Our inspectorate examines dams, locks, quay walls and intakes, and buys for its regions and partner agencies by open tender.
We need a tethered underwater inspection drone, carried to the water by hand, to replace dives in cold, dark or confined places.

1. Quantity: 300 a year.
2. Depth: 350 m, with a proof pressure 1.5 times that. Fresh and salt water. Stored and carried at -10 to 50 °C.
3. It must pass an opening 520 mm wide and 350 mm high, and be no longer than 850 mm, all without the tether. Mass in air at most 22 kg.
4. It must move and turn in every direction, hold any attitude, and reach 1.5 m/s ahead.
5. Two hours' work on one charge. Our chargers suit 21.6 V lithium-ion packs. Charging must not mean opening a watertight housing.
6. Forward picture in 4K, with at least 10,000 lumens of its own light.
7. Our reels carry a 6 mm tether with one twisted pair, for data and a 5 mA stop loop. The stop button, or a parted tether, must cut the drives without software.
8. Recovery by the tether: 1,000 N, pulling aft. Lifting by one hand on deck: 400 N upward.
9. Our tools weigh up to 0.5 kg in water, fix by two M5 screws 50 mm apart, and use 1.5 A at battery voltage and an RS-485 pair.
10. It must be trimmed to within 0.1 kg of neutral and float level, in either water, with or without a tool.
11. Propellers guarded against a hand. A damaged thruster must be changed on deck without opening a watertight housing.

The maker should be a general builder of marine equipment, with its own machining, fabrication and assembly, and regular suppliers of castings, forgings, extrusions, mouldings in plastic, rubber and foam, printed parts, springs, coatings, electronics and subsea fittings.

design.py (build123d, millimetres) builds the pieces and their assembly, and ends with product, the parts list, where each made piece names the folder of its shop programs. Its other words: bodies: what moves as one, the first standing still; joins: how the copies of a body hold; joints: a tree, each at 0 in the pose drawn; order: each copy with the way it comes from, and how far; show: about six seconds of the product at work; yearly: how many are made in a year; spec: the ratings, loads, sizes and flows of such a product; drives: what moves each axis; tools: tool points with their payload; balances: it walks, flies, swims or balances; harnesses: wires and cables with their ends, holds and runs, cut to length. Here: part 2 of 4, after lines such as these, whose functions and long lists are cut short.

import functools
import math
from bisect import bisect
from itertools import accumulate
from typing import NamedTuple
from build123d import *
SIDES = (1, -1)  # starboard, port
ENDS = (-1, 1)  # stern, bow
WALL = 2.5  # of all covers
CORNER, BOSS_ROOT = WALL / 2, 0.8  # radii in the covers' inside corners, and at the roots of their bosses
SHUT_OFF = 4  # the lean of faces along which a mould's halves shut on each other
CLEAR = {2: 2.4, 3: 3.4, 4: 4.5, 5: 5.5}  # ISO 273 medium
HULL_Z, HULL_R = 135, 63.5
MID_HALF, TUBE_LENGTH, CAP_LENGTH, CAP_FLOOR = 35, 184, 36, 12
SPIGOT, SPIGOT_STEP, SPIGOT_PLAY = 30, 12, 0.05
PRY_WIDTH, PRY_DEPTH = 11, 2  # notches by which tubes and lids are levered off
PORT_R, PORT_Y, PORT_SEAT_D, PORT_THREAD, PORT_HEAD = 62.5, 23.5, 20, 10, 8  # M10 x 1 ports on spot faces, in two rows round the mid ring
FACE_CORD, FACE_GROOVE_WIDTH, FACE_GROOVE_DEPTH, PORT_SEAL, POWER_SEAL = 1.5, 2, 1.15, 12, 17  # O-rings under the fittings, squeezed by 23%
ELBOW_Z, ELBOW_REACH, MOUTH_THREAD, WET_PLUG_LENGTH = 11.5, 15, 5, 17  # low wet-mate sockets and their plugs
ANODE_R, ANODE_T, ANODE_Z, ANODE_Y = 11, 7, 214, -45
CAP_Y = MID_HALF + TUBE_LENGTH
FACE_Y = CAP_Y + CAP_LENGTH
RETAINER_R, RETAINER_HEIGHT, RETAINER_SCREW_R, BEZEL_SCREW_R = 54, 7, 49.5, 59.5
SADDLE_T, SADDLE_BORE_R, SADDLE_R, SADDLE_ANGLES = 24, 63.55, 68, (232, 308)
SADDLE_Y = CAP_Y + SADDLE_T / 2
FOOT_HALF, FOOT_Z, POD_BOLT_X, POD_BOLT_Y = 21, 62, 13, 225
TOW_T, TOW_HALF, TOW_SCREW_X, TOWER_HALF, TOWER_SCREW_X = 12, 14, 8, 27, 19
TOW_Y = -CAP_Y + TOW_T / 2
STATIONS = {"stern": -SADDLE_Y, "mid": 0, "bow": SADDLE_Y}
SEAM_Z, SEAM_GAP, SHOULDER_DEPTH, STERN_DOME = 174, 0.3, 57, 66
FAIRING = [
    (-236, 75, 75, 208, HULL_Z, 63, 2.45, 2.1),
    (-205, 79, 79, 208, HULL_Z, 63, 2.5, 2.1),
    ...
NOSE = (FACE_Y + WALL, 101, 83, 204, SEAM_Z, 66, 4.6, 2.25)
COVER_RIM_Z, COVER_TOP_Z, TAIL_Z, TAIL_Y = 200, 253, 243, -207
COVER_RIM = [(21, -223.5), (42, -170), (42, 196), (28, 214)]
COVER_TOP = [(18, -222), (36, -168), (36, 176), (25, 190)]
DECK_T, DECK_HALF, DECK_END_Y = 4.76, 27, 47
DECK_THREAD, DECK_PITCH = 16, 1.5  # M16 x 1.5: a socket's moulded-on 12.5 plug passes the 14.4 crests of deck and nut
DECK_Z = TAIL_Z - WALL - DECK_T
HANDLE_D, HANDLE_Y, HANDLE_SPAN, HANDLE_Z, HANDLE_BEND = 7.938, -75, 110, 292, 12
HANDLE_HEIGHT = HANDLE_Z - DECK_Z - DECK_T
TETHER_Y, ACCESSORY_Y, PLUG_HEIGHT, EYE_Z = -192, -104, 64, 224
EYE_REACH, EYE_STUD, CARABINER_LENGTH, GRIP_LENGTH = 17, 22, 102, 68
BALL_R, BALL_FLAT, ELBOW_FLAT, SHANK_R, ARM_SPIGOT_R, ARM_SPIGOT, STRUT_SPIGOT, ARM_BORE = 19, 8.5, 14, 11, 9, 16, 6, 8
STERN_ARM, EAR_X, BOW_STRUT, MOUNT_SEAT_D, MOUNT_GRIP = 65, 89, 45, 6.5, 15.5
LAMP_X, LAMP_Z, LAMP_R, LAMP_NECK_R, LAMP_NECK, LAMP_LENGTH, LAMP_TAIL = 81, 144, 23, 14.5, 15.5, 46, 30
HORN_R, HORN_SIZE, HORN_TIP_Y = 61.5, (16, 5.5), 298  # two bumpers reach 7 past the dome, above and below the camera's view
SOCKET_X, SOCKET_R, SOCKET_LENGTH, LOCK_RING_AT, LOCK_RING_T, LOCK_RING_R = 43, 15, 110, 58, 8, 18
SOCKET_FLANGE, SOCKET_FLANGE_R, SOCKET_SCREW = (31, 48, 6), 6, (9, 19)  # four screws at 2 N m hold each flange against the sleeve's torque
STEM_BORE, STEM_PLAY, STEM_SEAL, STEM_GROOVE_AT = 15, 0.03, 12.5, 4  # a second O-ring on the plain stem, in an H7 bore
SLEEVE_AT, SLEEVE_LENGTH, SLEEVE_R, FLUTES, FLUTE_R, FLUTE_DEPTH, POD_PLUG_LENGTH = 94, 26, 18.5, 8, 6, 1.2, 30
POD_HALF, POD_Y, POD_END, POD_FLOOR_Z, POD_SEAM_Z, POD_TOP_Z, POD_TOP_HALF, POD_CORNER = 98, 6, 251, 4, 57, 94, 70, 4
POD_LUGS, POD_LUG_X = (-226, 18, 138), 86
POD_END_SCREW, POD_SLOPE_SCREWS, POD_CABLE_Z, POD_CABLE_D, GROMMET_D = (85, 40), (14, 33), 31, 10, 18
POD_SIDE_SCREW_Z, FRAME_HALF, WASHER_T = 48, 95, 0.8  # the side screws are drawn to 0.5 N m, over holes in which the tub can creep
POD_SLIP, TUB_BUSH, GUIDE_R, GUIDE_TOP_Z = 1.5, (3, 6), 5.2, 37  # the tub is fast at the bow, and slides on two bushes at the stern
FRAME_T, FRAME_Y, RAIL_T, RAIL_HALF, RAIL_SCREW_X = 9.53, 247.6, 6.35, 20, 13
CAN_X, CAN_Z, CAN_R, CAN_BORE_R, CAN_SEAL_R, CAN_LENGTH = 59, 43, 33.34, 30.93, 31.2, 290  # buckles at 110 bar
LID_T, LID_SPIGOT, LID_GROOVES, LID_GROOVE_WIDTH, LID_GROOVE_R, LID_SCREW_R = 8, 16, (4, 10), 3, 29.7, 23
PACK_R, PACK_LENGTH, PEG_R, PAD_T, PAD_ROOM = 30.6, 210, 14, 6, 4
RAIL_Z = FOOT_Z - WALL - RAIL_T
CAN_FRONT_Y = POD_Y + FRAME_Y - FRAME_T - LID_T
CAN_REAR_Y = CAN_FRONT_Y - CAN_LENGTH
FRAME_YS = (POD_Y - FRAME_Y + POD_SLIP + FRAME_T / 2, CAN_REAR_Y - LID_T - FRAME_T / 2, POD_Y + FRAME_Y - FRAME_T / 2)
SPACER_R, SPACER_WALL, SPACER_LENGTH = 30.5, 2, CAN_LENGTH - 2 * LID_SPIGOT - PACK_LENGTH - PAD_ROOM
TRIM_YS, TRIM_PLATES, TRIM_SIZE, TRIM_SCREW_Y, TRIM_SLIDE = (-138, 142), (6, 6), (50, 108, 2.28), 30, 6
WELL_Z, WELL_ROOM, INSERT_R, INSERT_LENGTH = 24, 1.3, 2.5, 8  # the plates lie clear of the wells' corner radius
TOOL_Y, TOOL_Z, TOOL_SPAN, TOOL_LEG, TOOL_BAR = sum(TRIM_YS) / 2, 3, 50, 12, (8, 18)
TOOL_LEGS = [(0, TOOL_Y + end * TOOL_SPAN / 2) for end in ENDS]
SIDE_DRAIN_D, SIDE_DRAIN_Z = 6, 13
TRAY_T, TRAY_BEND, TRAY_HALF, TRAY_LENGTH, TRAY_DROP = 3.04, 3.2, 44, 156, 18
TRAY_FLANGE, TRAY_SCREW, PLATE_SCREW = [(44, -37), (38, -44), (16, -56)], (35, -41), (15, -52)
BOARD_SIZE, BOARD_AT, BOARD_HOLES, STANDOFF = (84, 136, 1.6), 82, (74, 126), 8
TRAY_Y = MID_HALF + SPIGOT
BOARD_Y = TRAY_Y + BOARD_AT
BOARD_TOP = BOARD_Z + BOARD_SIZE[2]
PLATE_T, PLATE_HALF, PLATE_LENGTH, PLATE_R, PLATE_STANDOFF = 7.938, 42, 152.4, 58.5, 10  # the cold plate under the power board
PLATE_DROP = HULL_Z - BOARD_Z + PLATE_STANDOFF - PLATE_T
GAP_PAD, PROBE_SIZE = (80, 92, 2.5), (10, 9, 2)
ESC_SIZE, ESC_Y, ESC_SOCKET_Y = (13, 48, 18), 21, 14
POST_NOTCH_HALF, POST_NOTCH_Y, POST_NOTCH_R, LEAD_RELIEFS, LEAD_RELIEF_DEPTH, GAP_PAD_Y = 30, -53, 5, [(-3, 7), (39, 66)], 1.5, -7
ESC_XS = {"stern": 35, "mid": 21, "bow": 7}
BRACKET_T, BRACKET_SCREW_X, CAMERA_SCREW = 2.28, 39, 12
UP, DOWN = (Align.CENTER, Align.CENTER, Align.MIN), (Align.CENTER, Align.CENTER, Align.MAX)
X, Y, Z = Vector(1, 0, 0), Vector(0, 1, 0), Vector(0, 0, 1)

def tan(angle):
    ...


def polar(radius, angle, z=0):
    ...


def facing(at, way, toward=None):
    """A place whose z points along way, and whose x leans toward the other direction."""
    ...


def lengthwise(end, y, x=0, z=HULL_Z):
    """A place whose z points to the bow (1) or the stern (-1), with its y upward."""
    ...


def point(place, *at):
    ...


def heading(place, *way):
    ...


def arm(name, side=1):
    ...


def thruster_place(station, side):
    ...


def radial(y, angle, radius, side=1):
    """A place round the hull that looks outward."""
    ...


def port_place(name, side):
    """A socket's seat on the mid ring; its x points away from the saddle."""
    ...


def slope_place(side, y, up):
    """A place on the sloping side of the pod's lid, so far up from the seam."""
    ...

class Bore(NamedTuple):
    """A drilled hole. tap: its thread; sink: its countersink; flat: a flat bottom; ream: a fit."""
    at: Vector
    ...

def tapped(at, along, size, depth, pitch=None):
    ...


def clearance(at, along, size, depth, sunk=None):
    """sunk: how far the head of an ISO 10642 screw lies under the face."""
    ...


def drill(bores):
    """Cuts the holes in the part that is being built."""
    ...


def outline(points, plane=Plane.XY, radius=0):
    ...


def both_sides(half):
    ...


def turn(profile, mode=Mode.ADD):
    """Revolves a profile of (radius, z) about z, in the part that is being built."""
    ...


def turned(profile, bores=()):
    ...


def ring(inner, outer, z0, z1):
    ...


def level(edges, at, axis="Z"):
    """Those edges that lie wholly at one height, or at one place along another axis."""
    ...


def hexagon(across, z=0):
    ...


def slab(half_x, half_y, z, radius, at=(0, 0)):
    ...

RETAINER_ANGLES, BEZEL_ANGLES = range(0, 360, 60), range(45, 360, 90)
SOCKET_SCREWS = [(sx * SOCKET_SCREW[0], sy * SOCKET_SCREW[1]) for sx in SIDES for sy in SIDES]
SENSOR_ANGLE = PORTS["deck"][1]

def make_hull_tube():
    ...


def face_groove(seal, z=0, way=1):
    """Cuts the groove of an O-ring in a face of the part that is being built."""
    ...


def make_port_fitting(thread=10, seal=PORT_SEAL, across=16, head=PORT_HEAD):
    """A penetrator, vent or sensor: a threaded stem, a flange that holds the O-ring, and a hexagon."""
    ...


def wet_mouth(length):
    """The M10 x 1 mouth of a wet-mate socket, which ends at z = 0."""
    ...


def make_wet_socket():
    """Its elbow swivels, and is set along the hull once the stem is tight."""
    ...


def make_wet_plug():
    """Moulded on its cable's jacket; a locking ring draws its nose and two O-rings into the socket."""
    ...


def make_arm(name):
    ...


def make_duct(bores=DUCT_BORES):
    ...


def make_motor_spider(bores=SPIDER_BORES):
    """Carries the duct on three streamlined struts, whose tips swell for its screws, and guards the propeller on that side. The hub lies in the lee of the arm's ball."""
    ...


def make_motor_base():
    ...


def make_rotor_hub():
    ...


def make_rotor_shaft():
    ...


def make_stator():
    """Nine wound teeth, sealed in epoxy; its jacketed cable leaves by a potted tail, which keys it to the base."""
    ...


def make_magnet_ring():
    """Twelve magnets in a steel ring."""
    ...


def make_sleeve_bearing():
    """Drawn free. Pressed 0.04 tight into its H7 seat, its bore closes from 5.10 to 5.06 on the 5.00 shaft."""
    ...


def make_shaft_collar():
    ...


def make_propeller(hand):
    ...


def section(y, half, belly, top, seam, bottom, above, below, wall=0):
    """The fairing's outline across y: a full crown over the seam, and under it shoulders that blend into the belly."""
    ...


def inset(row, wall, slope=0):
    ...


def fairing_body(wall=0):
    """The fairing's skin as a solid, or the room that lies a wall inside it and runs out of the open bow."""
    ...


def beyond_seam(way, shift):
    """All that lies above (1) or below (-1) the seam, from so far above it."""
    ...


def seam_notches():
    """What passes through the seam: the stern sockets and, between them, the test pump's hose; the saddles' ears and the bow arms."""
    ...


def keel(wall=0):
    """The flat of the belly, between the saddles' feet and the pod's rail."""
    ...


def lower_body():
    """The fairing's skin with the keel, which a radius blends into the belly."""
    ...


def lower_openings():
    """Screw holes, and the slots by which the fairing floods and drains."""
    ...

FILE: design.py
def make_lower_fairing():
    with BuildPart() as piece:
        add(lower_body())
        add(fairing_body(WALL), mode=Mode.SUBTRACT)
        add(keel(WALL), mode=Mode.SUBTRACT)
        add(beyond_seam(1, -SEAM_GAP), mode=Mode.SUBTRACT)
        add(lower_openings(), mode=Mode.SUBTRACT)
        add(seam_notches(), mode=Mode.SUBTRACT)
    return piece.part


BEZEL_Y = FAIRING[-1][0] + 3 * SEAM_GAP  # room for the gate's scar, and for the fairings to grow


def between(a, b, part):
    return [u + (v - u) * part for u, v in zip(a, b)]


def bezel_body(wall=0):
    """The bezel with its two horns as a solid, or its room, whose side turns into the face by a radius."""
    rim, nose, face = ((y, *inset(row, depth)[1:], depth) for y, row, depth in
                       ((BEZEL_Y - bool(wall) * 0.2, FAIRING[-1], wall), (NOSE[0] - wall, NOSE, wall), (NOSE[0] - wall, NOSE, wall + CORNER)))
    side = between(nose, rim, bool(wall) * CORNER / (nose[0] - rim[0]))
    with BuildPart() as body:
        add(Solid.make_loft([section(*rim), section(*side)]))
        if wall:
            add(Solid.make_loft([section(*between(between(side, nose, k / 4), between(nose, face, k / 4), k / 4)) for k in range(5)]))
        for up in SIDES:
            loft([lengthwise(1, y - wall) * slab(*(half - wall - lean for half in HORN_SIZE), 0, max(4.2 - wall - lean, 1.5), (0, up * HORN_R))
                  for y, lean in ((NOSE[0] - 0.5, 0), (HORN_TIP_Y, 1.1))])
            fillet(level(body.edges(Select.LAST), HORN_TIP_Y - wall if wall else NOSE[0], "Y"), CORNER)
    return body.part


def bezel_openings():
    with BuildPart() as openings:
        with BuildSketch(Plane(lengthwise(1, FACE_Y - 2))):
            Circle(RETAINER_R + 0.5)
            with Locations(*((s * LAMP_X, LAMP_Z - HULL_Z) for s in SIDES)):
                Circle(LAMP_NECK_R + 0.4)
            with Locations(*((s * (EAR_X - ARM_SPIGOT / 2), SEAM_Z - HULL_Z) for s in SIDES)):  # ways to the bow arms' screws
                Circle(6.2)
            with Locations(*(polar(BEZEL_SCREW_R, a) for a in BEZEL_ANGLES)):
                Circle(CLEAR[3] / 2)
        extrude(amount=WALL + 3)
    return openings.part


def make_bow_bezel():
    with BuildPart() as piece:
        add(bezel_body())
        add(bezel_body(WALL), mode=Mode.SUBTRACT)
        add(bezel_openings(), mode=Mode.SUBTRACT)
    return piece.part


FLOAT_X = 28  # the floats' inner face
FLANK_FLOATS = {"shoulder": (14, 209), "quarter": (-206, -14)}  # from y to y
FLOAT_BAY = (-86, 66, 139)  # ends and floor of the bay for the mid ring's plugs
LEAD_GROOVE = [(-210, 104), (-185, 106), (-80, 143), (-80, 155), (-185, 118), (-210, 116)]  # y and z of the way for a stern motor's lead
LEAD_GROOVE_R = 67.5


def float_hollow(name):
    """The hull and the top cover's rim; the shoulder has a channel for the lamp's lead, and leaves the bow motor's lead open from above."""
    with BuildPart() as hollow:
        with BuildSketch(Plane(lengthwise(-1, 0))):
            Circle(HULL_R)
            floor = [(0, 0), (44, 0)] if name == "shoulder" else [(0, HULL_R - 2), (44, HULL_R + 0.5)]
            add(outline([*floor, (44, 2 * HULL_R), (0, 2 * HULL_R)]))
            if name == "shoulder":
                add(outline([(50, 7), (77, 9), (77, 19), (50, 21)]))
        extrude(amount=2 * CAP_Y, both=True)
        if name == "shoulder":
            extrude(outline([(50, -1.5), (89, 1), (89, 20), (50, 22.5)], Plane(lengthwise(-1, CAP_Y - 62))), CAP_Y, dir=Y)
            for corner in ([(0, 50), (57, 60), (43, 108), (0, 108)], [(0, 160), (43, 160), (62, 210), (0, 220)]):
                extrude(outline(corner, Plane.XY.offset(HULL_Z + 12)), 2 * HULL_R, dir=Z)
    return hollow.part


def float_blank(name):
    (start, end), (aft, fore, floor) = FLANK_FLOATS[name], FLOAT_BAY
    with BuildPart() as groove:
        extrude(outline(LEAD_GROOVE, Plane.YZ), 100, dir=X)
        with Locations(lengthwise(1, 0)):
            Cylinder(LEAD_GROOVE_R, 2 * CAP_Y, mode=Mode.SUBTRACT)
    with BuildPart() as blank:
        extrude(outline([(FLOAT_X, start), (140, start + 3), (140, end - 3), (FLOAT_X, end)]), COVER_TOP_Z, dir=Z)
        loft([outline([(aft - grow, floor - grow), (fore + grow, floor - grow), (fore + grow, 260), (aft - grow, 260)], Plane.YZ.offset(50 * grow)) for grow in (0, 3)],
             mode=Mode.SUBTRACT)
        add(groove.part, mode=Mode.SUBTRACT)
        add(fairing_body(WALL + 0.8), mode=Mode.INTERSECT)
    return blank.part


def make_flank_float(name, side):
    with BuildPart() as piece:
        add(float_blank(name))
        add(float_hollow(name), mode=Mode.SUBTRACT)
        if side < 0:
            mirror(about=Plane.YZ, mode=Mode.REPLACE)
    return piece.part


def stern_float_ways():
    """Room for the two sockets with their flanges, and for the test pump's fitting on the vacuum plug."""
    with BuildPart() as ways:
        with BuildSketch(Plane(lengthwise(-1, 1 - FACE_Y))):
            Circle(13)
            with GridLocations(2 * SOCKET_X + 40, 0, 2, 1):
                RectangleRounded(SOCKET_FLANGE[0] + 42.5, SOCKET_FLANGE[1] + 2.5, SOCKET_FLANGE_R + 1)
        extrude(amount=50, taper=1)
    return ways.part


def make_stern_float():
    with BuildPart() as piece:
        add(fairing_body(WALL + 0.8))
        split(bisect_by=Plane(lengthwise(-1, -FACE_Y)))
        add(stern_float_ways(), mode=Mode.SUBTRACT)
    return piece.part


# ---------------------------------------------------------------- top module

def cover_body(wall=0):
    """The top cover as a solid, or its room."""
    plans = []
    for half, z in ((COVER_RIM, COVER_RIM_Z), (COVER_TOP, COVER_TOP_Z)):
        with BuildSketch(Plane.XY.offset(z)) as plan:
            add(outline(both_sides(half), radius=8))
            if wall:
                offset(amount=-wall)
        plans.append(plan.sketch)
    top, tail = COVER_TOP_Z - wall, TAIL_Z - wall
    with BuildPart() as body:
        loft(plans, ruled=True)
        extrude(outline([(-250, tail), (TAIL_Y + wall - 1, tail), (TAIL_Y + wall + 1, top), (250, top), (250, 300), (-250, 300)], Plane.YZ), 50, both=True, mode=Mode.SUBTRACT)
        with Locations(*((s * TOWER_SCREW_X, 0, tail) for s in SIDES)):
            Cone(4.5 + 0.8 * wall, 5 + 0.8 * wall, 15, align=UP, mode=Mode.SUBTRACT)
        if wall:
            roof = body.edges().filter_by(lambda edge: min((edge @ 0).Z, (edge @ 1).Z) > tail - 0.1)
            fillet(roof - level(roof, tail).filter_by(lambda edge: (edge @ 0.5).Y > TAIL_Y), CORNER)
    return body.part


COVER_SCREWS = [(s * x, y) for x, y in ((TOW_SCREW_X, TOW_Y), (TOWER_SCREW_X, 0)) for s in SIDES]
HANDLE_LEGS = [(0, HANDLE_Y), (0, HANDLE_Y + HANDLE_SPAN)]
DECK_PORTS = [(0, TETHER_Y), (0, ACCESSORY_Y)]


def eye_notch():
    """The way for the tow eye; the core forms it, so its ends lean."""
    with BuildPart() as notch:
        extrude(outline(both_sides([(26, COVER_RIM_Z - 1), (25, COVER_RIM_Z + 3.5), (8.8, COVER_RIM_Z + 3.5), (7.3, EYE_Z + 7.5)]), Plane.XZ.offset(CAP_Y - 2)), 10, dir=-Y)
        for end, y in zip(ENDS, (-CAP_Y - 8, 2 - CAP_Y)):
            split(bisect_by=Plane((0, y, COVER_RIM_Z - 1), z_dir=(0, -end, -tan(SHUT_OFF))))
    return notch.part


def cover_skin():
    """The top cover as a solid, with the collars round the handle's legs."""
    with BuildPart() as skin:
        add(cover_body())
        with Locations(*((x, y, COVER_TOP_Z) for x, y in HANDLE_LEGS)):
            Cone(9, 8.3, 1.5, align=UP)
    return skin.part


def cover_openings():
    with BuildPart() as openings:
        with BuildSketch(Plane.XY.offset(DECK_Z)):
            for spots, d in ((COVER_SCREWS, CLEAR[4]), (HANDLE_LEGS, 9), (DECK_PORTS, 21)):
                with Locations(*spots):
                    Circle(d / 2)
        extrude(amount=20)
    return openings.part


def make_top_cover():
    with BuildPart() as piece:
        add(cover_skin())
        add(cover_body(WALL), mode=Mode.SUBTRACT)
        add(eye_notch(), mode=Mode.SUBTRACT)
        add(cover_openings(), mode=Mode.SUBTRACT)
    return piece.part


def deck_sketch():
    with BuildSketch() as sketch:
        add(outline(both_sides([(TOW_HALF - 0.5, -CAP_Y + 0.5), (DECK_HALF, -170), (DECK_HALF, DECK_END_Y)]), radius=4))
        for spots, size in ((COVER_SCREWS, 4), (HANDLE_LEGS, 5)):
            with Locations(*spots):
                Circle(CLEAR[size] / 2, mode=Mode.SUBTRACT)
    return sketch.sketch


DECK_BORES = [tapped((x, y, DECK_T), -Z, DECK_THREAD, DECK_T + 3, DECK_PITCH) for x, y in DECK_PORTS]


def make_deck():
    with BuildPart() as piece:
        extrude(deck_sketch(), DECK_T, dir=Z)
        drill(DECK_BORES)
    return piece.part


HANDLE_BORES = [tapped((0, y, 0), Z, 5, 13) for y in (0, HANDLE_SPAN)]


def make_handle():
    with BuildPart() as piece:
        with BuildLine(Plane.YZ):
            FilletPolyline((0, 0), (0, HANDLE_HEIGHT), (HANDLE_SPAN, HANDLE_HEIGHT), (HANDLE_SPAN, 0), radius=HANDLE_BEND)
        with BuildSketch():
            Circle(HANDLE_D / 2)
        sweep()
        drill(HANDLE_BORES)
    return piece.part


DECK_FLOAT_T, DECK_FLOAT_EDGE = 9.5, [(28, -179), (33, -166), (33, -13)]  # one slab lies on the deck and two under it


def top_float_ways():
    """Room for the deck's end and its handle screw, and for the depth sensor."""
    with BuildPart() as ways:
        extrude(slab(60, DECK_END_Y + 0.5, DECK_Z - 0.5, 1), 30)
        with BuildSketch(Plane.XY.offset(COVER_RIM_Z - 1)):
            with Locations(HANDLE_LEGS[1]):
                Circle(5.5)
        extrude(amount=40)
        extrude(slab(12.5, 22.5, COVER_RIM_Z - 1, 3, (12, SADDLE_T / 2 + 1)), 9, taper=SHUT_OFF)
    return ways.part


def make_top_float():
    with BuildPart() as piece:
        add(cover_body(WALL + 0.3).moved(Pos(Z=0.3)))
        split(bisect_by=Plane(lengthwise(1, SADDLE_T / 2 + 1)))
        add(top_float_ways(), mode=Mode.SUBTRACT)
    return piece.part


def deck_float_sketch():
    with BuildSketch() as sketch:
        add(outline(both_sides(DECK_FLOAT_EDGE)))
        for y, radius in ((ACCESSORY_Y, 11.5), (HANDLE_Y, 5.5)):
            with Locations((0, y)):
                Circle(radius, mode=Mode.SUBTRACT)
    return sketch.sketch


def make_deck_float():
    with BuildPart() as piece:
        extrude(deck_float_sketch(), DECK_FLOAT_T, dir=Z)
    return piece.part


def cover_float_sketch():
    """Lies on the deck's fore end, round the cover's screw wells and the handle's leg."""
    half, start = DECK_FLOAT_EDGE[-1]
    with BuildSketch() as sketch:
        add(outline(ring(-half, half, start + 0.5, DECK_END_Y)))
        for spots, radius in ((COVER_SCREWS[2:], 7.5), (HANDLE_LEGS[1:], 5.5)):
            with Locations(*spots):
                Circle(radius, mode=Mode.SUBTRACT)
    return sketch.sketch


def make_cover_float():
    with BuildPart() as piece:
        extrude(cover_float_sketch(), DECK_FLOAT_T, dir=Z)
    return piece.part


DECK_SOCKET_HEIGHT, DECK_STEM, JAM_NUT = COVER_TOP_Z + 0.5 - DECK_Z - DECK_T, 10, (19, 3)
PORT_CAP_R, PORT_CAP_THREAD, PORT_CAP_DEPTH = 14.5, 10, 14


def make_deck_socket():
    """Stands on the deck; its M20 x 1.5 mouth rises through the cover. Cap or plug seats on its nose and O-ring, 0.5 clear of the cover."""
    thread, nose = DECK_SOCKET_HEIGHT + PORT_CAP_THREAD, DECK_SOCKET_HEIGHT + PORT_CAP_DEPTH
    with BuildPart() as piece:
        turn([(0, -DECK_STEM), (DECK_THREAD / 2, -DECK_STEM), (DECK_THREAD / 2, 0), (10, 0), (10, thread), (9, thread), (9, nose), (0, nose)])
        face_groove(PORT_SEAL, nose, -1)
    return piece.part


def make_tether_plug():
    with BuildPart() as piece:
        turn([(0, PORT_CAP_DEPTH), (10, PORT_CAP_DEPTH), (10, 0), (14.5, 0), (14.5, 15), (13, 17), (11, 17), (10.5, 37), (9, 39), (6.5, 39), (4.5, PLUG_HEIGHT), (0, PLUG_HEIGHT)])
        with PolarLocations(16, 10):
            Cylinder(2.4, 17, align=UP, mode=Mode.SUBTRACT)
    return piece.part


PORT_CAP = [(PORT_CAP_R - 0.5, 0), (PORT_CAP_R, 0.5), (PORT_CAP_R, 17), (13, 18.5), (5, 18.5), (5, 22), (4, 23)]


def make_port_cap():
    with BuildPart() as piece:
        turn([(0, PORT_CAP_DEPTH), (10.2, PORT_CAP_DEPTH), (10.2, PORT_CAP_THREAD), (10, PORT_CAP_THREAD), (10, 0), *PORT_CAP, (0, PORT_CAP[-1][1])])
        with PolarLocations(PORT_CAP_R + FLUTE_R - FLUTE_DEPTH, FLUTES):
            Cylinder(FLUTE_R, PORT_CAP[-1][1], align=UP, mode=Mode.SUBTRACT)
    return piece.part


def make_tow_eye():
    """Screwed through the tow ring, and locked behind it by a nut at 15 N m."""
    with BuildPart() as piece:
        turn([(0, -EYE_STUD), (4, -EYE_STUD), (4, 0), (6.5, 0), (6.5, 5), (16, 5), (16, 6.7), (15, 7.7), (0, 7.7)])
        with Locations((0, 0, EYE_REACH + 2)):
            Torus(11, 3, rotation=(90, 0, 0))
    return piece.part


def make_carabiner():
    """A pear-shaped hook of 8 mm bar with its screw gate shut, in the x-y plane; the origin is on the bar, at the wide end."""
    wide, narrow = 14, 8
    with BuildSketch() as pear:
        with BuildLine():
            lean = math.degrees(math.asin((wide - narrow) / (CARABINER_LENGTH - wide - narrow)))
            big = CenterArc((wide, 0), wide, 90 - lean, 180 + 2 * lean)
            small = CenterArc((CARABINER_LENGTH - narrow, 0), narrow, lean - 90, 180 - 2 * lean)
            Line(big @ 1, small @ 0)
            gate = Line(small @ 1, big @ 0)
        make_face()
    path = pear.wire()
    with BuildPart() as piece:
        with BuildSketch(Plane(path @ 0, z_dir=path % 0)):
            Circle(3.8)
        sweep(path=path)
        with Locations(facing(gate @ 0.62, gate % 0)):
            Cylinder(5.5, 22)
    return piece.part


def make_tether_grip():
    """The tether's bight, sheathed in rubber; the origin is on the bight, and both legs leave along +x."""
    with BuildPart() as piece:
        with BuildLine() as bight:
            bow = CenterArc((11, 0), 11, 78, 204)
            Line(bow @ 0, (48, 3.4))
            Line(bow @ 1, (48, -3.4))
        for edge in bight.edges():
            with BuildSketch(Plane(edge @ 0, z_dir=edge % 0)):
                Circle(4.2 if edge.geom_type == GeomType.CIRCLE else 4.6)
            sweep(path=edge)
        for x, width, height in ((36, 23, 14), (GRIP_LENGTH, 17, 11)):
            with BuildSketch(Plane.YZ.offset(x)):
                SlotOverall(width, height)
        loft()
    return piece.part


# ---------------------------------------------------------------- stern connectors

LOCK_RING = [(LOCK_RING_R - 1, 0), (LOCK_RING_R, 1), (LOCK_RING_R, LOCK_RING_T - 1), (LOCK_RING_R - 1, LOCK_RING_T)]
SLEEVE_OUTSIDE = [(SLEEVE_R - 1.5, 0), (SLEEVE_R, 1.5), (SLEEVE_R, SLEEVE_LENGTH - 6), (SLEEVE_R - 3, SLEEVE_LENGTH)]
SLEEVE_THREAD_R, SLEEVE_THREAD, SLEEVE_LIP, SLEEVE_LIP_R = 14, 14, 20, 12  # M28 x 1.5


def make_pod_socket():
    """Its flange is screwed to the stern cap, over blind holes; one O-ring seals under the flange and one on the stem."""
    ring_end, stem, (width, height, flange) = LOCK_RING_AT + LOCK_RING_T, (STEM_BORE - STEM_PLAY) / 2, SOCKET_FLANGE
    with BuildPart() as piece:
        turn([(0, -CAP_FLOOR), (stem - 0.5, -CAP_FLOOR), (stem, 1.5 - CAP_FLOOR), (stem, 0), (SOCKET_R, 0), (SOCKET_R, LOCK_RING_AT - 6), (SOCKET_R + 2, LOCK_RING_AT - 5),
              (SOCKET_R + 2, LOCK_RING_AT), (SOCKET_R, LOCK_RING_AT), (SOCKET_R, ring_end + 24), (SLEEVE_THREAD_R, ring_end + 25),
              (SLEEVE_THREAD_R, SOCKET_LENGTH), (8, SOCKET_LENGTH), (8, SOCKET_LENGTH - 12), (0, SOCKET_LENGTH - 12)])
        extrude(slab(width / 2, height / 2, 0, SOCKET_FLANGE_R), flange)
        face_groove(POWER_SEAL)
        turn(ring(STEM_BORE / 2 - FACE_GROOVE_DEPTH, STEM_BORE / 2, -STEM_GROOVE_AT - FACE_GROOVE_WIDTH, -STEM_GROOVE_AT), Mode.SUBTRACT)
        drill(clearance((x, y, flange), -Z, 4, flange) for x, y in SOCKET_SCREWS)
    return piece.part


def make_pod_plug():
    flange = SLEEVE_AT + SLEEVE_LIP - SOCKET_LENGTH
    return turned([(0, -11), (7.95, -11), (7.95, 0), (13, 0), (13, flange), (11.8, flange), (11.8, 14), (7, POD_PLUG_LENGTH), (0, POD_PLUG_LENGTH)])


def make_lock_ring():
    """M30 x 1.5 on the socket's barrel."""
    return turned([*LOCK_RING, (SOCKET_R, LOCK_RING_T), (SOCKET_R, 0)])


def make_locking_sleeve():
    with BuildPart() as piece:
        turn([*SLEEVE_OUTSIDE, (SLEEVE_LIP_R, SLEEVE_LENGTH), (SLEEVE_LIP_R, SLEEVE_LIP), (SLEEVE_THREAD_R + 0.3, SLEEVE_LIP),
              (SLEEVE_THREAD_R + 0.3, SLEEVE_THREAD), (SLEEVE_THREAD_R, SLEEVE_THREAD), (SLEEVE_THREAD_R, 0)])
        with PolarLocations(SLEEVE_R + FLUTE_R - FLUTE_DEPTH, FLUTES):
            Cylinder(FLUTE_R, SLEEVE_LENGTH, align=UP, mode=Mode.SUBTRACT)
    return piece.part


# ---------------------------------------------------------------- battery pod

def tub_lean(z):
    """How far the tub's wall stands inside its rim at that height."""
    return (POD_SEAM_Z - z) * tan(1)


def tub_body(wall=0):
    floor = POD_FLOOR_Z + wall
    with BuildPart() as body:
        loft([slab(POD_HALF - wall - tub_lean(z), POD_END - wall - tub_lean(z), z, POD_CORNER - wall, (0, POD_Y)) for z in (floor, POD_SEAM_Z)])
        fillet(body.edges().group_by(Axis.Z)[0], CORNER if wall else 3)
        for at in ((s * POD_LUG_X, y) for s in SIDES for y in POD_LUGS):
            loft([slab(6 - wall + grow, 12 - wall + grow, z, 3.2 - wall + grow, at) for z, grow in ((wall, 0), (floor, 1.5))])
        if wall:
            fillet(level(body.edges(), wall), BOSS_ROOT)
        for y in TRIM_YS:  # wells for the trim plates
            loft([slab(TRIM_SIZE[0] / 2 + wall + grow, TRIM_SIZE[1] / 2 + TRIM_SLIDE + wall + grow, z, 3 + wall, (0, y)) for z, grow in ((0, WELL_ROOM + 0.8), (WELL_Z + wall, WELL_ROOM))],
                 mode=Mode.SUBTRACT)
            fillet(level(body.edges(Select.LAST), floor), CORNER + WALL - wall)
        fillet(level(body.edges(), WELL_Z + wall), CORNER + wall)
    return body.part


def tub_wall_place(end, x, z):
    return lengthwise(end, POD_Y + end * (POD_END - tub_lean(z + 3.5)), x, z)


TUB_SIDE_SEATS = [facing((side * (POD_HALF - tub_lean(POD_SIDE_SCREW_Z + 3.5)), y, POD_SIDE_SCREW_Z), X * side) for y in (FRAME_YS[0] + 0.5, FRAME_YS[2] - 0.5) for side in SIDES]
TUB_BORES = [*(Bore(seat.position, heading(seat, -Z), 6.5, 5) for seat in TUB_SIDE_SEATS),
             *(Bore(Vector(s * POD_END_SCREW[0], POD_Y + e * POD_END, POD_END_SCREW[1]), Y * -e, d, 5) for e, d in zip(ENDS, (2 * TUB_BUSH[0] + 1, 5)) for s in SIDES),
             *(Bore(Vector(s * POD_HALF, y, SIDE_DRAIN_Z), X * -s, SIDE_DRAIN_D, 6) for y in POD_LUGS[1:] for s in SIDES), Bore(Vector(), Z, 9, 9)]
TRIM_SCREWS = [(0, y + end * TRIM_SCREW_Y) for y in TRIM_YS for end in ENDS]
POD_BOLTS = [(side * POD_BOLT_X, end * POD_BOLT_Y) for end in ENDS for side in SIDES]
TONGUE_Z = POD_CABLE_Z + GROMMET_D / 2 + 2.3


def tub_slots(end):
    """They take the lids' tongues, and at the stern the cables; they are open to the rim, so that the tub comes off while the cables stay."""
    half, floor = GROMMET_D / 2, 0 if end < 0 else TONGUE_Z - POD_CABLE_Z - 0.3
    with BuildPart() as slots:
        for side in SIDES:
            with BuildSketch(Plane(lengthwise(end, POD_Y + end * (POD_END - 2), side * CAN_X, POD_CABLE_Z))):
                add(outline(both_sides([(half + floor * tan(3.3), floor), (half + 1.5, POD_SEAM_Z - POD_CABLE_Z)])))
                if end < 0:
                    Circle(half)
            extrude(amount=4, both=True)
    return slots.part


def tub_room():
    """The room in the tub, less its pads, tubes and bosses."""
    floor, roof = POD_FLOOR_Z + WALL, WELL_Z + WALL
    with BuildPart() as room:
        add(tub_body(WALL))
        edge = [(FRAME_Y, 9), (FRAME_Y + 0.32, 45), (FRAME_Y + 2, 45), (FRAME_Y + 2, 9)]
        for side in SIDES:  # pads that bear on the bow frame
            extrude(outline([(POD_Y + y, z) for y, z in edge], Plane.YZ.offset(side * POD_END_SCREW[0])), 5, both=True, mode=Mode.SUBTRACT)
        with Locations(*((x, y, floor) for x, y in POD_BOLTS)):  # tubes that lead the pod's bolts in and out
            Cone(GUIDE_R + 2.2, GUIDE_R + 1.6, GUIDE_TOP_Z - floor, align=UP, mode=Mode.SUBTRACT)
        fillet(level(room.edges(Select.LAST), floor), BOSS_ROOT)
        with Locations(*((x, y, roof) for x, y in TRIM_SCREWS)):  # bosses for the trim screws' inserts
            Cone(INSERT_R + 2.4, INSERT_R + 2.2, INSERT_LENGTH - WALL, align=UP, mode=Mode.SUBTRACT)
        fillet(level(room.edges(Select.LAST), roof), BOSS_ROOT)
    return room.part


def tub_openings():
    """The holes that are moulded through the tub's floor."""
    with BuildPart() as openings:
        with Locations(*POD_BOLTS):
            Cone(GUIDE_R + 0.5, GUIDE_R, GUIDE_TOP_Z, align=UP)
        with Locations(*TRIM_SCREWS):
            Cylinder(INSERT_R, WELL_Z + INSERT_LENGTH, align=UP)
        with BuildSketch():  # drains, the wells' air holes, and the ways for the tool mount and to the anode
            with Locations(*((0, y) for y in (-237, 45, 65, 245))):
                SlotOverall(30, 6)
            with Locations(*TOOL_LEGS):
                RectangleRounded(FRAME_T + 2, TOOL_LEG + 2 * POD_SLIP, 1.5)
            with Locations(*((0, y + end * (TRIM_SIZE[1] / 2 + 2)) for y in TRIM_YS for end in ENDS)):
                SlotOverall(20, 4)
            with Locations((0, ANODE_Y)):
                Circle(ANODE_R + 1)
        extrude(amount=WELL_Z + WALL + 1)
    return openings.part


def make_pod_tub():
    with BuildPart() as piece:
        add(tub_body())
        add(tub_room(), mode=Mode.SUBTRACT)
        add([tub_openings(), *map(tub_slots, ENDS)], mode=Mode.SUBTRACT)
        drill(TUB_BORES)
    return piece.part


def pod_lid_body(wall=0):
    side = wall * math.hypot(1, (POD_HALF - POD_TOP_HALF) / (POD_TOP_Z - POD_SEAM_Z))
    with BuildPart() as body:
        loft([slab(half - side, POD_END - wall - lean, z, 0.4 if wall else POD_CORNER) for half, lean, z in ((POD_HALF, 0, POD_SEAM_Z), (POD_TOP_HALF, 0.6, POD_TOP_Z))])
    return body.part


BELLY_CUT = [(27, POD_SEAM_Z - 2), (30, 66), (44, 73), (57, 83), (66, POD_TOP_Z + 1)]  # clears the fairing's keel and belly
POD_LID_SCREWS = [slope_place(s, y, up) for y in (FRAME_YS[0] + 1, FRAME_YS[2] - 1) for s in SIDES for up in POD_SLOPE_SCREWS]
POD_LID_SLOTS = [slope_place(1, end * (FRAME_YS[2] - FRAME_YS[0] - 2) / 2, up) for end in ENDS for up in POD_SLOPE_SCREWS]
POD_LID_LIP = [(93.6, POD_SEAM_Z - 4), (95, POD_SEAM_Z - 4), (95.2, POD_SEAM_Z), (95.2, POD_SEAM_Z + 1), (93.4, POD_SEAM_Z + 3)]  # stands inside the tub's rim


def belly_cut():
    with BuildPart() as cut:
        extrude(outline([(-POD_HALF - 1, BELLY_CUT[0][1]), *BELLY_CUT, (-POD_HALF - 1, BELLY_CUT[-1][1])], Plane.XZ), POD_END + 5, both=True)
    return cut.part


def pod_lid_slot():
    with BuildSketch() as slot:
        SlotCenterToCenter(2 * POD_SLIP, CLEAR[3], rotation=90)
    return slot.sketch


def make_pod_lid(slots=POD_LID_SLOTS):
    """Covers one side of the pod; its ends are alike, so that it serves on both."""
    with BuildPart() as piece:
        add(pod_lid_body())
        add(pod_lid_body(WALL), mode=Mode.SUBTRACT)
        add(belly_cut(), mode=Mode.SUBTRACT)
        extrude(outline(POD_LID_LIP, Plane.XZ), FRAME_Y - FRAME_T - 4, both=True)
        for end in ENDS:  # tongues that close the tub's slots and keep the grommets down
            at = (CAN_X, end * (POD_END - WALL / 2))
            loft([slab(GROMMET_D / 2 + grow, thickness / 2, z, 0.3, at) for grow, thickness, z in ((0.15, WALL - 0.5, TONGUE_Z), (1.1, WALL, POD_SEAM_Z))])
        for place in slots:
            extrude(place * pod_lid_slot(), WALL + 1, both=True, mode=Mode.SUBTRACT)
    return piece.part


def pod_frame_sketch():
    low, high = (point(slope_place(1, 0, up), 0, 0, -WALL) for up in (8, 39))
    edge = [(22, 38), (30, 13), (84, 13), (91, 22), (FRAME_HALF, POD_SIDE_SCREW_Z - 4), (FRAME_HALF, POD_SIDE_SCREW_Z + 4), (91, POD_SIDE_SCREW_Z + 6), (low.X, low.Z), (high.X, high.Z), (66, high.Z), (48, 72), (34, 64), (30, RAIL_Z)]
    with BuildSketch() as sketch:
        add(outline(both_sides(edge), radius=2))
        with Locations(*((s * CAN_X, CAN_Z - 20) for s in SIDES)):  # open below, for the cables
            SlotOverall(68, 25, rotation=90, mode=Mode.SUBTRACT)
    return sketch.sketch

def pod_frame_bores():
    """The frame's face z = FRAME_T / 2 looks away from the cans."""
    face, bores = FRAME_T / 2, []
    for side in SIDES:
        bores += [tapped((side * RAIL_SCREW_X, RAIL_Z, 0), -Y, 4, 8), tapped((side * POD_END_SCREW[0], POD_END_SCREW[1], face), -Z, 4, FRAME_T + 2)]
        bores.append(tapped((side * FRAME_HALF, POD_SIDE_SCREW_Z, -0.5), X * -side, 4, 10.5))
        bores += [clearance(Vector(side * CAN_X, CAN_Z, face) + polar(LID_SCREW_R, a), -Z, 4, FRAME_T + 1, sunk=0) for a in lid_screw_angles(side)]
        for up in POD_SLOPE_SCREWS:
            at, inward = point(slope_place(side, 0, up), 0, 0, -WALL), heading(slope_place(side, 0, up), -Z)
            bores.append(tapped((at.X, at.Z, -1), (inward.X, inward.Z, 0), 3, 6.5))
    return bores


def lid_screw_angles(side):
    return (90 + side * 55, 270 + side * 55)


def make_pod_frame():
    with BuildPart() as piece:
        extrude(pod_frame_sketch(), FRAME_T / 2, both=True)
        drill(pod_frame_bores())
    return piece.part


def pod_rail_sketch():
    with BuildSketch() as sketch:
        with Locations((0, POD_Y)):
            RectangleRounded(2 * RAIL_HALF, 2 * FRAME_Y + 1, 2)
        with GridLocations(2 * POD_BOLT_X, 2 * POD_BOLT_Y, 2, 2):
            Circle(3, mode=Mode.SUBTRACT)
        with Locations(*((0, y) for y in STATIONS.values())):  # room for the heads of the keel's screws
            Circle(5, mode=Mode.SUBTRACT)
        with Locations(*((s * RAIL_SCREW_X, FRAME_YS[1]) for s in SIDES)):  # the middle frame is set to the cans' length
            SlotOverall(7, CLEAR[4], rotation=90, mode=Mode.SUBTRACT)
        for y, length in ((SADDLE_Y / 2, 154), (-145, 110)):  # the keel floods and drains through these
            with Locations((0, y)):
                SlotOverall(length, 16, rotation=90, mode=Mode.SUBTRACT)
    return sketch.sketch


RAIL_BORES = [*(clearance((s * RAIL_SCREW_X, y, RAIL_T), -Z, 4, RAIL_T + 1, sunk=0) for y in FRAME_YS[::2] for s in SIDES),
              *(clearance((x, y, RAIL_T), -Z, 4, RAIL_T + 1, sunk=0) for x, y in TOOL_LEGS), tapped((0, ANODE_Y, RAIL_T), -Z, 4, RAIL_T + 2)]


def make_pod_rail():
    with BuildPart() as piece:
        extrude(pod_rail_sketch(), RAIL_T)
        drill(RAIL_BORES)
    return piece.part


def tool_mount_sketch():
    """Two legs, which a bar keeps from turning."""
    with BuildSketch() as sketch:
        with Locations((0, TOOL_Z)), GridLocations(TOOL_SPAN, 0, 2, 1):
            Rectangle(TOOL_LEG, RAIL_Z - TOOL_Z, align=(Align.CENTER, Align.MIN))
        add(outline(ring(-TOOL_SPAN / 2, TOOL_SPAN / 2, *TOOL_BAR)))
        fillet(sketch.vertices().filter_by_position(Axis.Y, TOOL_Z + 1, RAIL_Z - 1), 1)
    return sketch.sketch


TOOL_MOUNT_BORES = [bore for end in ENDS for bore in (tapped((end * TOOL_SPAN / 2, RAIL_Z, 0), -Y, 4, 11), tapped((end * TOOL_SPAN / 2, TOOL_Z, 0), Y, 5, 12))]


def make_tool_mount():
    with BuildPart() as piece:
        extrude(tool_mount_sketch(), FRAME_T / 2, both=True)
        drill(TOOL_MOUNT_BORES)
    return piece.part


def trim_weight_sketch():
    with BuildSketch() as sketch:
        RectangleRounded(*TRIM_SIZE[:2], 4)
        with GridLocations(0, 2 * TRIM_SCREW_Y, 1, 2):
            SlotCenterToCenter(2 * TRIM_SLIDE, CLEAR[4], rotation=90, mode=Mode.SUBTRACT)
    return sketch.sketch


def make_trim_weight():  # 83 g in water; in fresh water each stack has three fewer
    with BuildPart() as piece:
        extrude(trim_weight_sketch(), TRIM_SIZE[2])
    return piece.part


CAN_MOUTH = [(CAN_SEAL_R + 0.65, 0), (CAN_SEAL_R, 2), (CAN_SEAL_R, LID_SPIGOT + 1), (CAN_BORE_R, LID_SPIGOT + 2.5)]
LID_OUTSIDE = [(CAN_SEAL_R - 0.5, -LID_SPIGOT), (CAN_SEAL_R - SPIGOT_PLAY, 1.2 - LID_SPIGOT), (CAN_SEAL_R - SPIGOT_PLAY, 0), (CAN_R, 0), (CAN_R, LID_T - 1), (CAN_R - 1, LID_T)]
LID_POCKET = [(27, -LID_SPIGOT), (27, -4)]
LID_PRY_R = CAN_SEAL_R + 0.1
LID_GROOVE_SPANS = [(-at - LID_GROOVE_WIDTH, -at) for at in LID_GROOVES]
LID_BORES = [tapped((s * LID_SCREW_R, 0, LID_T), -Z, 4, 7.6) for s in SIDES]
BLIND_LID_BORES = [*LID_BORES, tapped((0, 0, LID_T), -Z, 10, 15, 1), *(Bore(Vector(0, s * PEG_R, LID_POCKET[-1][1]), Z, 6.2, 5) for s in SIDES)]
CABLE_LID_BORES = [*LID_BORES, tapped((0, 0, LID_T), -Z, 16, 15, 1.5)]


def make_battery_can():
    return turned([*CAN_MOUTH, *((r, CAN_LENGTH - z) for r, z in reversed(CAN_MOUTH)), (CAN_R, CAN_LENGTH), (CAN_R, 0)])


def make_can_lid(bores):
    with BuildPart() as piece:
        turn([*LID_OUTSIDE, (0, LID_T), (0, LID_POCKET[-1][1]), *reversed(LID_POCKET)])
        for groove in LID_GROOVE_SPANS:
            turn(ring(LID_GROOVE_R, CAN_R, *groove), Mode.SUBTRACT)
        with PolarLocations(LID_PRY_R, 2, start_angle=90):
            Box(5, CAN_R, 2 * PRY_DEPTH, align=(Align.MIN, Align.CENTER, Align.CENTER), mode=Mode.SUBTRACT)
        drill(bores)
    return piece.part


def make_battery_pack():
    """Three tiers of six 18650 cells between holders; the protection board and its socket lie in the first."""
    with BuildPart() as piece:
        with PolarLocations(19, 6):
            Cylinder(9.2, PACK_LENGTH, align=UP)
        for z0, z1 in ((0, 12), (74, 79), (140, 145), (PACK_LENGTH - 4, PACK_LENGTH)):
            turn(ring(0, PACK_R, z0, z1))
        with Locations(*((0, s * PEG_R, PACK_LENGTH) for s in SIDES)):  # pegs that key it to the blind lid
            Cylinder(3, LID_SPIGOT, align=UP)
    return piece.part


def make_pack_spacer():
    return turned(ring(SPACER_R - SPACER_WALL, SPACER_R, 0, SPACER_LENGTH))


def make_pack_pad():
    """Squeezed by a third, it takes up the play in the pack's length."""
    return turned(ring(SPACER_R - SPACER_WALL - 2, SPACER_R, 0, PAD_T))


def make_grommet():
    bore, neck, lip = POD_CABLE_D / 2, GROMMET_D / 2, GROMMET_D / 2 + 2
    return turned([(bore, -4.6), (lip, -4.6), (lip, -2.6), (neck, -2.6), (neck, 0), (lip, 0), (lip - 1, 2.5), (bore, 2.5)])


TUB_FLOOR_Z, TUB_FLOOR_HALF = POD_FLOOR_Z + WALL, 93.3  # the flat between the tub's corner radii
POD_FLOAT_Y = (FRAME_YS[0] + FRAME_T / 2 + 1.5, FRAME_YS[1] - FRAME_T / 2 - 1.5)
POD_FLOAT_EDGE = [(TUB_FLOOR_HALF, TUB_FLOOR_Z), (92.4, POD_SEAM_Z + 2.5), (71, 87),
                  (CAN_X + 6.5, 87), (CAN_X + 5.8, 25), (CAN_X - 5.8, 25), (CAN_X - 6.5, 79),  # the way for a pod cable
                  (30, 65), (26, RAIL_Z - 0.7)]
KEEL_FLOAT_Y = (CAN_REAR_Y - LID_T + 1, CAN_FRONT_Y + LID_T - 1)
KEEL_FLOAT_EDGE = [(46, TUB_FLOOR_Z + 1), (46, CAN_Z), (25, CAN_Z), (25, RAIL_Z)]
WELL_WAY_HALF, WELL_WAY_Z, KEEL_WING_Z = TRIM_SIZE[1] / 2 + TRIM_SLIDE + 7.5, WELL_Z + WALL + 1, 19
BESIDE_CAN_Y = (-CAN_LENGTH / 2 - 6, CAN_LENGTH / 2 + 6)
BILGE_FLOAT_EDGE = [(70, TUB_FLOOR_Z), (TUB_FLOOR_HALF, TUB_FLOOR_Z), (94.3, TUB_FLOOR_Z + 1), (94.3, 30), (70, 30)]
CAN_FLOAT_EDGE = [(53, 70), (53, 81), (63, 91), (68.5, 91), (88, 65), (84, 61)]


def long_float(edge, span, can_r=math.ceil(CAN_R)):
    with BuildPart() as piece:
        with BuildSketch(Plane.XZ.offset(-span[0])):
            add(outline(edge))
            if can_r:
                with Locations(*((s * CAN_X, CAN_Z) for s in SIDES)):
                    Circle(can_r, mode=Mode.SUBTRACT)
        extrude(amount=span[1] - span[0], dir=Y)
    return piece.part


def tub_float_ways():
    """Room for the tub's wells, the trim screws, the pod's anode and the tool mount. The wells' ways lean, since they break through the floats' sides."""
    with BuildPart() as ways:
        for y in TRIM_YS:
            extrude(slab(TRIM_SIZE[0] / 2 + 6.1, WELL_WAY_HALF, 0, 4, (0, y)), WELL_WAY_Z, taper=SHUT_OFF)
        with BuildSketch():
            with Locations(*TRIM_SCREWS):
                RectangleRounded(12, 12, 3)
            with Locations((0, ANODE_Y)):
                Circle(ANODE_R + 1)
            with Locations(*TOOL_LEGS):
                RectangleRounded(FRAME_T + 1.5, TOOL_LEG + 1.5, 1)
        extrude(amount=POD_TOP_Z)
        extrude(slab(FRAME_T / 2 + 0.75, TOOL_SPAN / 2, 0, 1, (0, TOOL_Y)), TOOL_BAR[1] + 1)
    return ways.part


def guide_ways():
    """Notches in the floats' ends, for the tub's guide tubes and the pod's bolts."""
    with BuildPart() as ways:
        for end in ENDS:
            extrude(slab(POD_BOLT_X + 8.5, 18.5, 0, 8, (0, end * (POD_BOLT_Y + 10))), POD_TOP_Z)
    return ways.part


def make_pod_float():
    with BuildPart() as piece:
        add(long_float(both_sides(POD_FLOAT_EDGE), POD_FLOAT_Y, can_r=0))
        add([tub_float_ways(), guide_ways()], mode=Mode.SUBTRACT)
    return piece.part


def make_keel_float():
    with BuildPart() as piece:
        add(long_float(both_sides(KEEL_FLOAT_EDGE), KEEL_FLOAT_Y))
        add([tub_float_ways(), guide_ways()], mode=Mode.SUBTRACT)
        extrude(slab(CAN_X, WELL_WAY_HALF - 3, KEEL_WING_Z, 1, (0, TRIM_YS[1])), WELL_WAY_Z - KEEL_WING_Z, mode=Mode.SUBTRACT)
    return piece.part


def make_bilge_float():
    return long_float(BILGE_FLOAT_EDGE, BESIDE_CAN_Y)


def make_can_float():
    return long_float(CAN_FLOAT_EDGE, BESIDE_CAN_Y, CAN_R)



def make_tray():
    """Stands on the mid ring's end face by its flange, and reaches along z."""
    top, outer = -TRAY_DROP, TRAY_BEND + TRAY_T
    with BuildPart() as piece:
        with BuildSketch(Plane.YZ):
            with Locations((top - outer, outer)):
                Circle(outer)
                Circle(TRAY_BEND, mode=Mode.SUBTRACT)
                Rectangle(outer, outer, align=(Align.MIN, Align.MAX), mode=Mode.INTERSECT)
        extrude(amount=TRAY_HALF, both=True)
        with BuildSketch():
            add(outline(both_sides([(TRAY_HALF, top - outer), *TRAY_FLANGE])))
            with Locations(*both_sides([TRAY_SCREW])):
                Circle(CLEAR[3] / 2, mode=Mode.SUBTRACT)
        extrude(amount=TRAY_T, dir=Z)
        with BuildSketch(Plane.XZ.offset(-top)):
            with Locations((0, outer)):
                Rectangle(2 * TRAY_HALF, TRAY_LENGTH - outer, align=(Align.CENTER, Align.MIN))
            with Locations((0, BOARD_AT)), GridLocations(*BOARD_HOLES, 2, 2):
                Circle(2.1, mode=Mode.SUBTRACT)
        extrude(amount=TRAY_T)
    return piece.part


def cold_plate_flange():
    with BuildSketch() as sketch:
        Circle(PLATE_R)
        with Locations((0, -PLATE_DROP)):
            Rectangle(2 * PLATE_HALF, PLATE_R, align=(Align.CENTER, Align.MAX), mode=Mode.INTERSECT)
    return sketch.sketch


COLD_PLATE_BORES = [*(clearance((x, y, 0), Z, 3, PLATE_T + 2) for x, y in both_sides([TRAY_SCREW, PLATE_SCREW])),
                    *(Bore(Vector(s * BOARD_HOLES[0] / 2, -PLATE_DROP, BOARD_AT + e * BOARD_HOLES[1] / 2), -Y, 4.2, PLATE_T + 2) for s in SIDES for e in ENDS)]


def make_cold_plate():
    """Leads the power board's heat to the mid ring, on which its flange is screwed with paste: 1.1 K/W from board to sea, for 40 W at full power."""
    with BuildPart() as piece:
        extrude(cold_plate_flange(), PLATE_T)
        with Locations((0, -PLATE_DROP)):
            Box(2 * PLATE_HALF, PLATE_T, PLATE_LENGTH, align=(Align.CENTER, Align.MAX, Align.MIN))
        top = Plane((0, -PLATE_DROP, BOARD_AT), x_dir=X, z_dir=Y)  # its x and y are the board's
        extrude(top * slab(POST_NOTCH_HALF, 20, 0, POST_NOTCH_R, (0, POST_NOTCH_Y - 20)), -PLATE_T, mode=Mode.SUBTRACT)
        for aft, fore in LEAD_RELIEFS:
            extrude(outline(ring(-PLATE_HALF, PLATE_HALF, aft, fore), top), LEAD_RELIEF_DEPTH, dir=-Y, mode=Mode.SUBTRACT)
        drill(COLD_PLATE_BORES)
    return piece.part


def make_board():
    with BuildPart() as piece:
        with BuildSketch():
            Rectangle(*BOARD_SIZE[:2])
            with GridLocations(*BOARD_HOLES, 2, 2):
                Circle(1.6, mode=Mode.SUBTRACT)
        extrude(amount=BOARD_SIZE[2])
    return piece.part


def make_module(size, fins=0):
    """A bought module, pad or probe; fins are those of its heat sink."""
    with BuildPart() as piece:
        Box(*size, align=UP)
        if fins:
            with Locations((0, -size[1] / 4, size[2])), GridLocations(size[0] / (fins + 1), 0, fins, 1):
                Box(2, size[1] / 2, 4, align=DOWN, mode=Mode.SUBTRACT)
    return piece.part


def camera_bracket_sketch():
    with BuildSketch() as sketch:
        SlotOverall(2 * BRACKET_SCREW_X + 14, 34)
        RectangleRounded(16, 12, 2, mode=Mode.SUBTRACT)
        with PolarLocations(BRACKET_SCREW_X, 2):
            Circle(CLEAR[3] / 2, mode=Mode.SUBTRACT)
        with Locations(*((s * CAMERA_SCREW, s * CAMERA_SCREW) for s in SIDES)):
            Circle(CLEAR[2] / 2, mode=Mode.SUBTRACT)
    return sketch.sketch


def make_camera_bracket():
    with BuildPart() as piece:
        extrude(camera_bracket_sketch(), BRACKET_T)
    return piece.part


def make_camera():
    with BuildPart() as piece:
        extrude(slab(16, 16, 0, 3), 12)
        turn([(0, 12), (7, 12), (7, 20), (10, 22), (10, 27), (6, 29), (0, 30)])
        drill(Bore(Vector(s * CAMERA_SCREW, s * CAMERA_SCREW), Z, 2, 6) for s in SIDES)
    return piece.part


def make_lamp():
    """The head holds the diodes and their driver; the M14 x 1.5 stem ends in a wet-mate socket."""
    with BuildPart() as piece:
        turn([(0, -SADDLE_T), (7, -SADDLE_T), (7, 0), (LAMP_NECK_R, 0), (LAMP_NECK_R, LAMP_NECK), (LAMP_R - 3, LAMP_NECK), (LAMP_R, LAMP_NECK + 3),
              (LAMP_R, LAMP_LENGTH - 1.5), (LAMP_R - 1.5, LAMP_LENGTH), (LAMP_R - 5, LAMP_LENGTH), (LAMP_R - 5, LAMP_LENGTH - 7), (0, LAMP_LENGTH - 7)])
        add(facing((0, 0, -LAMP_TAIL), -Z) * wet_mouth(LAMP_TAIL - SADDLE_T))
    return piece.part


def make_lamp_lens():
    return turned(ring(0, LAMP_R - 5, LAMP_LENGTH - 7, LAMP_LENGTH - 1))


# ---------------------------------------------------------------- standard parts

def make_screw(kind, d, length):
    r = d / 2
    heads = {"cap": [(r, 0), (0.75 * d + 0.5, 0), (0.75 * d + 0.5, d)], "button": [(r, 0), (0.95 * d, 0), (0.87 * d, 0.22 * d), (0.4 * d, 0.55 * d)],
             "sunk": [(r, -0.62 * d), (1.12 * d, 0)], "pan": [(r, 0), (0.95 * d, 0), (0.95 * d, 0.48 * d), (0.62 * d, 0.83 * d)], "set": [(r, 0)]}
    top = heads[kind][-1][1]
    with BuildPart() as piece:
        turn([(0, -length), (0.77 * r, -length), (r, 0.12 * d - length), *heads[kind], (0, top)])
        extrude(hexagon(0.5 * d if kind == "set" else 0.62 * d, top), -0.4 * d, mode=Mode.SUBTRACT)
    return piece.part


def make_nut(d, across, height, crown=0):
    with BuildPart() as piece:
        extrude(hexagon(across), height)
        if crown:
            turn([(0, height), (0.47 * across, height), (0.4 * across, height + crown), (0, height + crown)])
        Hole(d / 2)
    return piece.part


def make_o_ring(bore, cord):
    with BuildPart() as piece:
        Torus((bore + cord) / 2, cord / 2)
    return piece.part


def make_bush(bore_r, radius, length):
    """A standoff, spacer or washer."""
    return turned(ring(bore_r, radius, 0, length))


# ---------------------------------------------------------------- where the copies stand

THRUSTERS = [(station, side) for station in STATIONS for side in SIDES]
THRUSTER_PLACES = [thruster_place(*which) for which in THRUSTERS]
HANDS = (1, -1, -1, 1, 1, -1)  # the two of a pair turn opposite ways
ROOT_ARMS = [arm(*which) for which in THRUSTERS]
FLIP = Rot(X=180)
STERN, BOW = (lengthwise(end, end * CAP_Y) for end in ENDS)
COLD_PLATE, TRAY = (lengthwise(end, end * TRAY_Y) for end in ENDS)
PROBES = [place * Pos(0, PROBE_SIZE[1] / 2 - PLATE_R, thickness) for place, thickness in ((COLD_PLATE, PLATE_T), (TRAY, TRAY_T))]
SOCKETS = [lengthwise(-1, -FACE_Y, side * SOCKET_X) for side in SIDES]
MOTOR_PORTS = [port_place(*which) for which in THRUSTERS]
SIGNAL_PORTS = [port_place(name, side) for name in ("lamp", "deck") for side in SIDES]  # the lamps, the tether and the accessory
SENSOR_PORT = radial(PORT_Y, SENSOR_ANGLE, PORT_R)
LAMPS = [lengthwise(1, CAP_Y + SADDLE_T, side * LAMP_X, LAMP_Z) for side in SIDES]
MOUTH = facing((ELBOW_REACH, 0, ELBOW_Z), X)
WET_PLUGS = {"Motor": [port * MOUTH for port in MOTOR_PORTS],
             "Signal": [*(port * MOUTH for port in SIGNAL_PORTS), *(lamp * Pos(Z=-LAMP_TAIL) * FLIP for lamp in LAMPS)]}
CAMERA = BOW * Pos(Z=CAP_LENGTH - CAP_FLOOR)
POWER_SCREWS, CONTROL_SCREWS = ([(sx * BOARD_HOLES[0] / 2, end * BOARD_Y + sy * BOARD_HOLES[1] / 2) for sx in SIDES for sy in ENDS] for end in ENDS)
ESCS = [Pos(side * ESC_XS[station], ESC_Y - BOARD_Y, BOARD_TOP) for station, side in THRUSTERS]
FRAMES = [lengthwise(end, y, z=0) for end, y in zip((-1, -1, 1), FRAME_YS)]
CABLE_LIDS, BLIND_LIDS = ([lengthwise(end, y, side * CAN_X, CAN_Z) * Rot(Z=lid_screw_angles(-end * side)[0]) for side in SIDES] for end, y in zip(ENDS, (CAN_REAR_Y, CAN_FRONT_Y)))
PACK_Y = CAN_REAR_Y + LID_SPIGOT + SPACER_LENGTH
DECK_TOP, PLUG_Z = DECK_Z + DECK_T, COVER_TOP_Z + 0.5
DECK_SOCKETS = [Pos(x, y, DECK_TOP) for x, y in DECK_PORTS]
VENTS = [STERN * Pos(Z=CAP_LENGTH), *(lid * Pos(Z=LID_T) for lid in BLIND_LIDS)]
POD_PORTS = [lid * Pos(Z=LID_T) for lid in CABLE_LIDS]
SEALED_PORTS = [*MOTOR_PORTS, *SIGNAL_PORTS, SENSOR_PORT, *VENTS, *(place * Pos(Z=DECK_SOCKET_HEIGHT + PORT_CAP_DEPTH) * FLIP for place in DECK_SOCKETS)]
ANODES = [*(facing((side * TOWER_HALF, 0, ANODE_Z), X * side) for side in SIDES), Pos(0, ANODE_Y, RAIL_Z) * FLIP]
TUB_BUSHES = [FRAMES[0] * Pos(side * POD_END_SCREW[0], POD_END_SCREW[1], FRAME_T / 2) for side in SIDES]
TUB_SCREWS = [*(place * Pos(Z=TUB_BUSH[1]) for place in TUB_BUSHES), *(tub_wall_place(1, side * POD_END_SCREW[0], POD_END_SCREW[1]) for side in SIDES),
              *(seat * Pos(Z=WASHER_T) for seat in TUB_SIDE_SEATS)]
BESIDE_CANS = [Pos(Y=CAN_REAR_Y + CAN_LENGTH / 2) * Rot(Z=a) for a in (0, 180)]
CARABINER = Pos(0, -CAP_Y - EYE_REACH - 6, EYE_Z) * Rot(X=3) * Plane(Plane.YZ.origin, x_dir=-Y, z_dir=-X).location
GRIP = Pos(point(CARABINER, CARABINER_LENGTH - 8.4, 0, 0)) * Rot(X=-7) * Rot(Z=-90) * Rot(X=-20)

if __name__ == "__main__":
    hull_tube, fitting, wet_socket, wet_plug = make_hull_tube(), make_port_fitting(), make_wet_socket(), make_wet_plug()
    trim_weight, deck_float, pod_lid = make_trim_weight(), make_deck_float(), make_pod_lid()
    stern_arm, mid_arm, bow_arm, bow_strut = map(make_arm, ("stern", "mid", "bow", "strut"))
    duct, spider, motor_base, stator, magnets = make_duct(), make_motor_spider(), make_motor_base(), make_stator(), make_magnet_ring()
    rotor_hub, shaft, collar, bearing = make_rotor_hub(), make_rotor_shaft(), make_shaft_collar(), make_sleeve_bearing()
    right_propeller, left_propeller, controller = make_propeller(1), make_propeller(-1), make_module(ESC_SIZE)
    lamp, lamp_lens, deck_socket, grommet = make_lamp(), make_lamp_lens(), make_deck_socket(), make_grommet()
    pod_socket, pod_plug, lock_ring, sleeve = make_pod_socket(), make_pod_plug(), make_lock_ring(), make_locking_sleeve()
    frame, can, pack, spacer = make_pod_frame(), make_battery_can(), make_battery_pack(), make_pack_spacer()
    cable_lid, blind_lid, pod_penetrator = make_can_lid(CABLE_LID_BORES), make_can_lid(BLIND_LID_BORES), make_port_fitting(16, POWER_SEAL, 19)
    hull_seal, can_seal, port_seal, power_seal = (make_o_ring(*size) for size in ((114, 3), (59, 2), (PORT_SEAL, FACE_CORD), (POWER_SEAL, FACE_CORD)))
    sunk_3x8, sunk_3x12, sunk_5x8, sunk_4x10, sunk_4x12, sunk_4x16 = (make_screw("sunk", *size) for size in ((3, 8), (3, 12), (5, 8), (4, 10), (4, 12), (4, 16)))
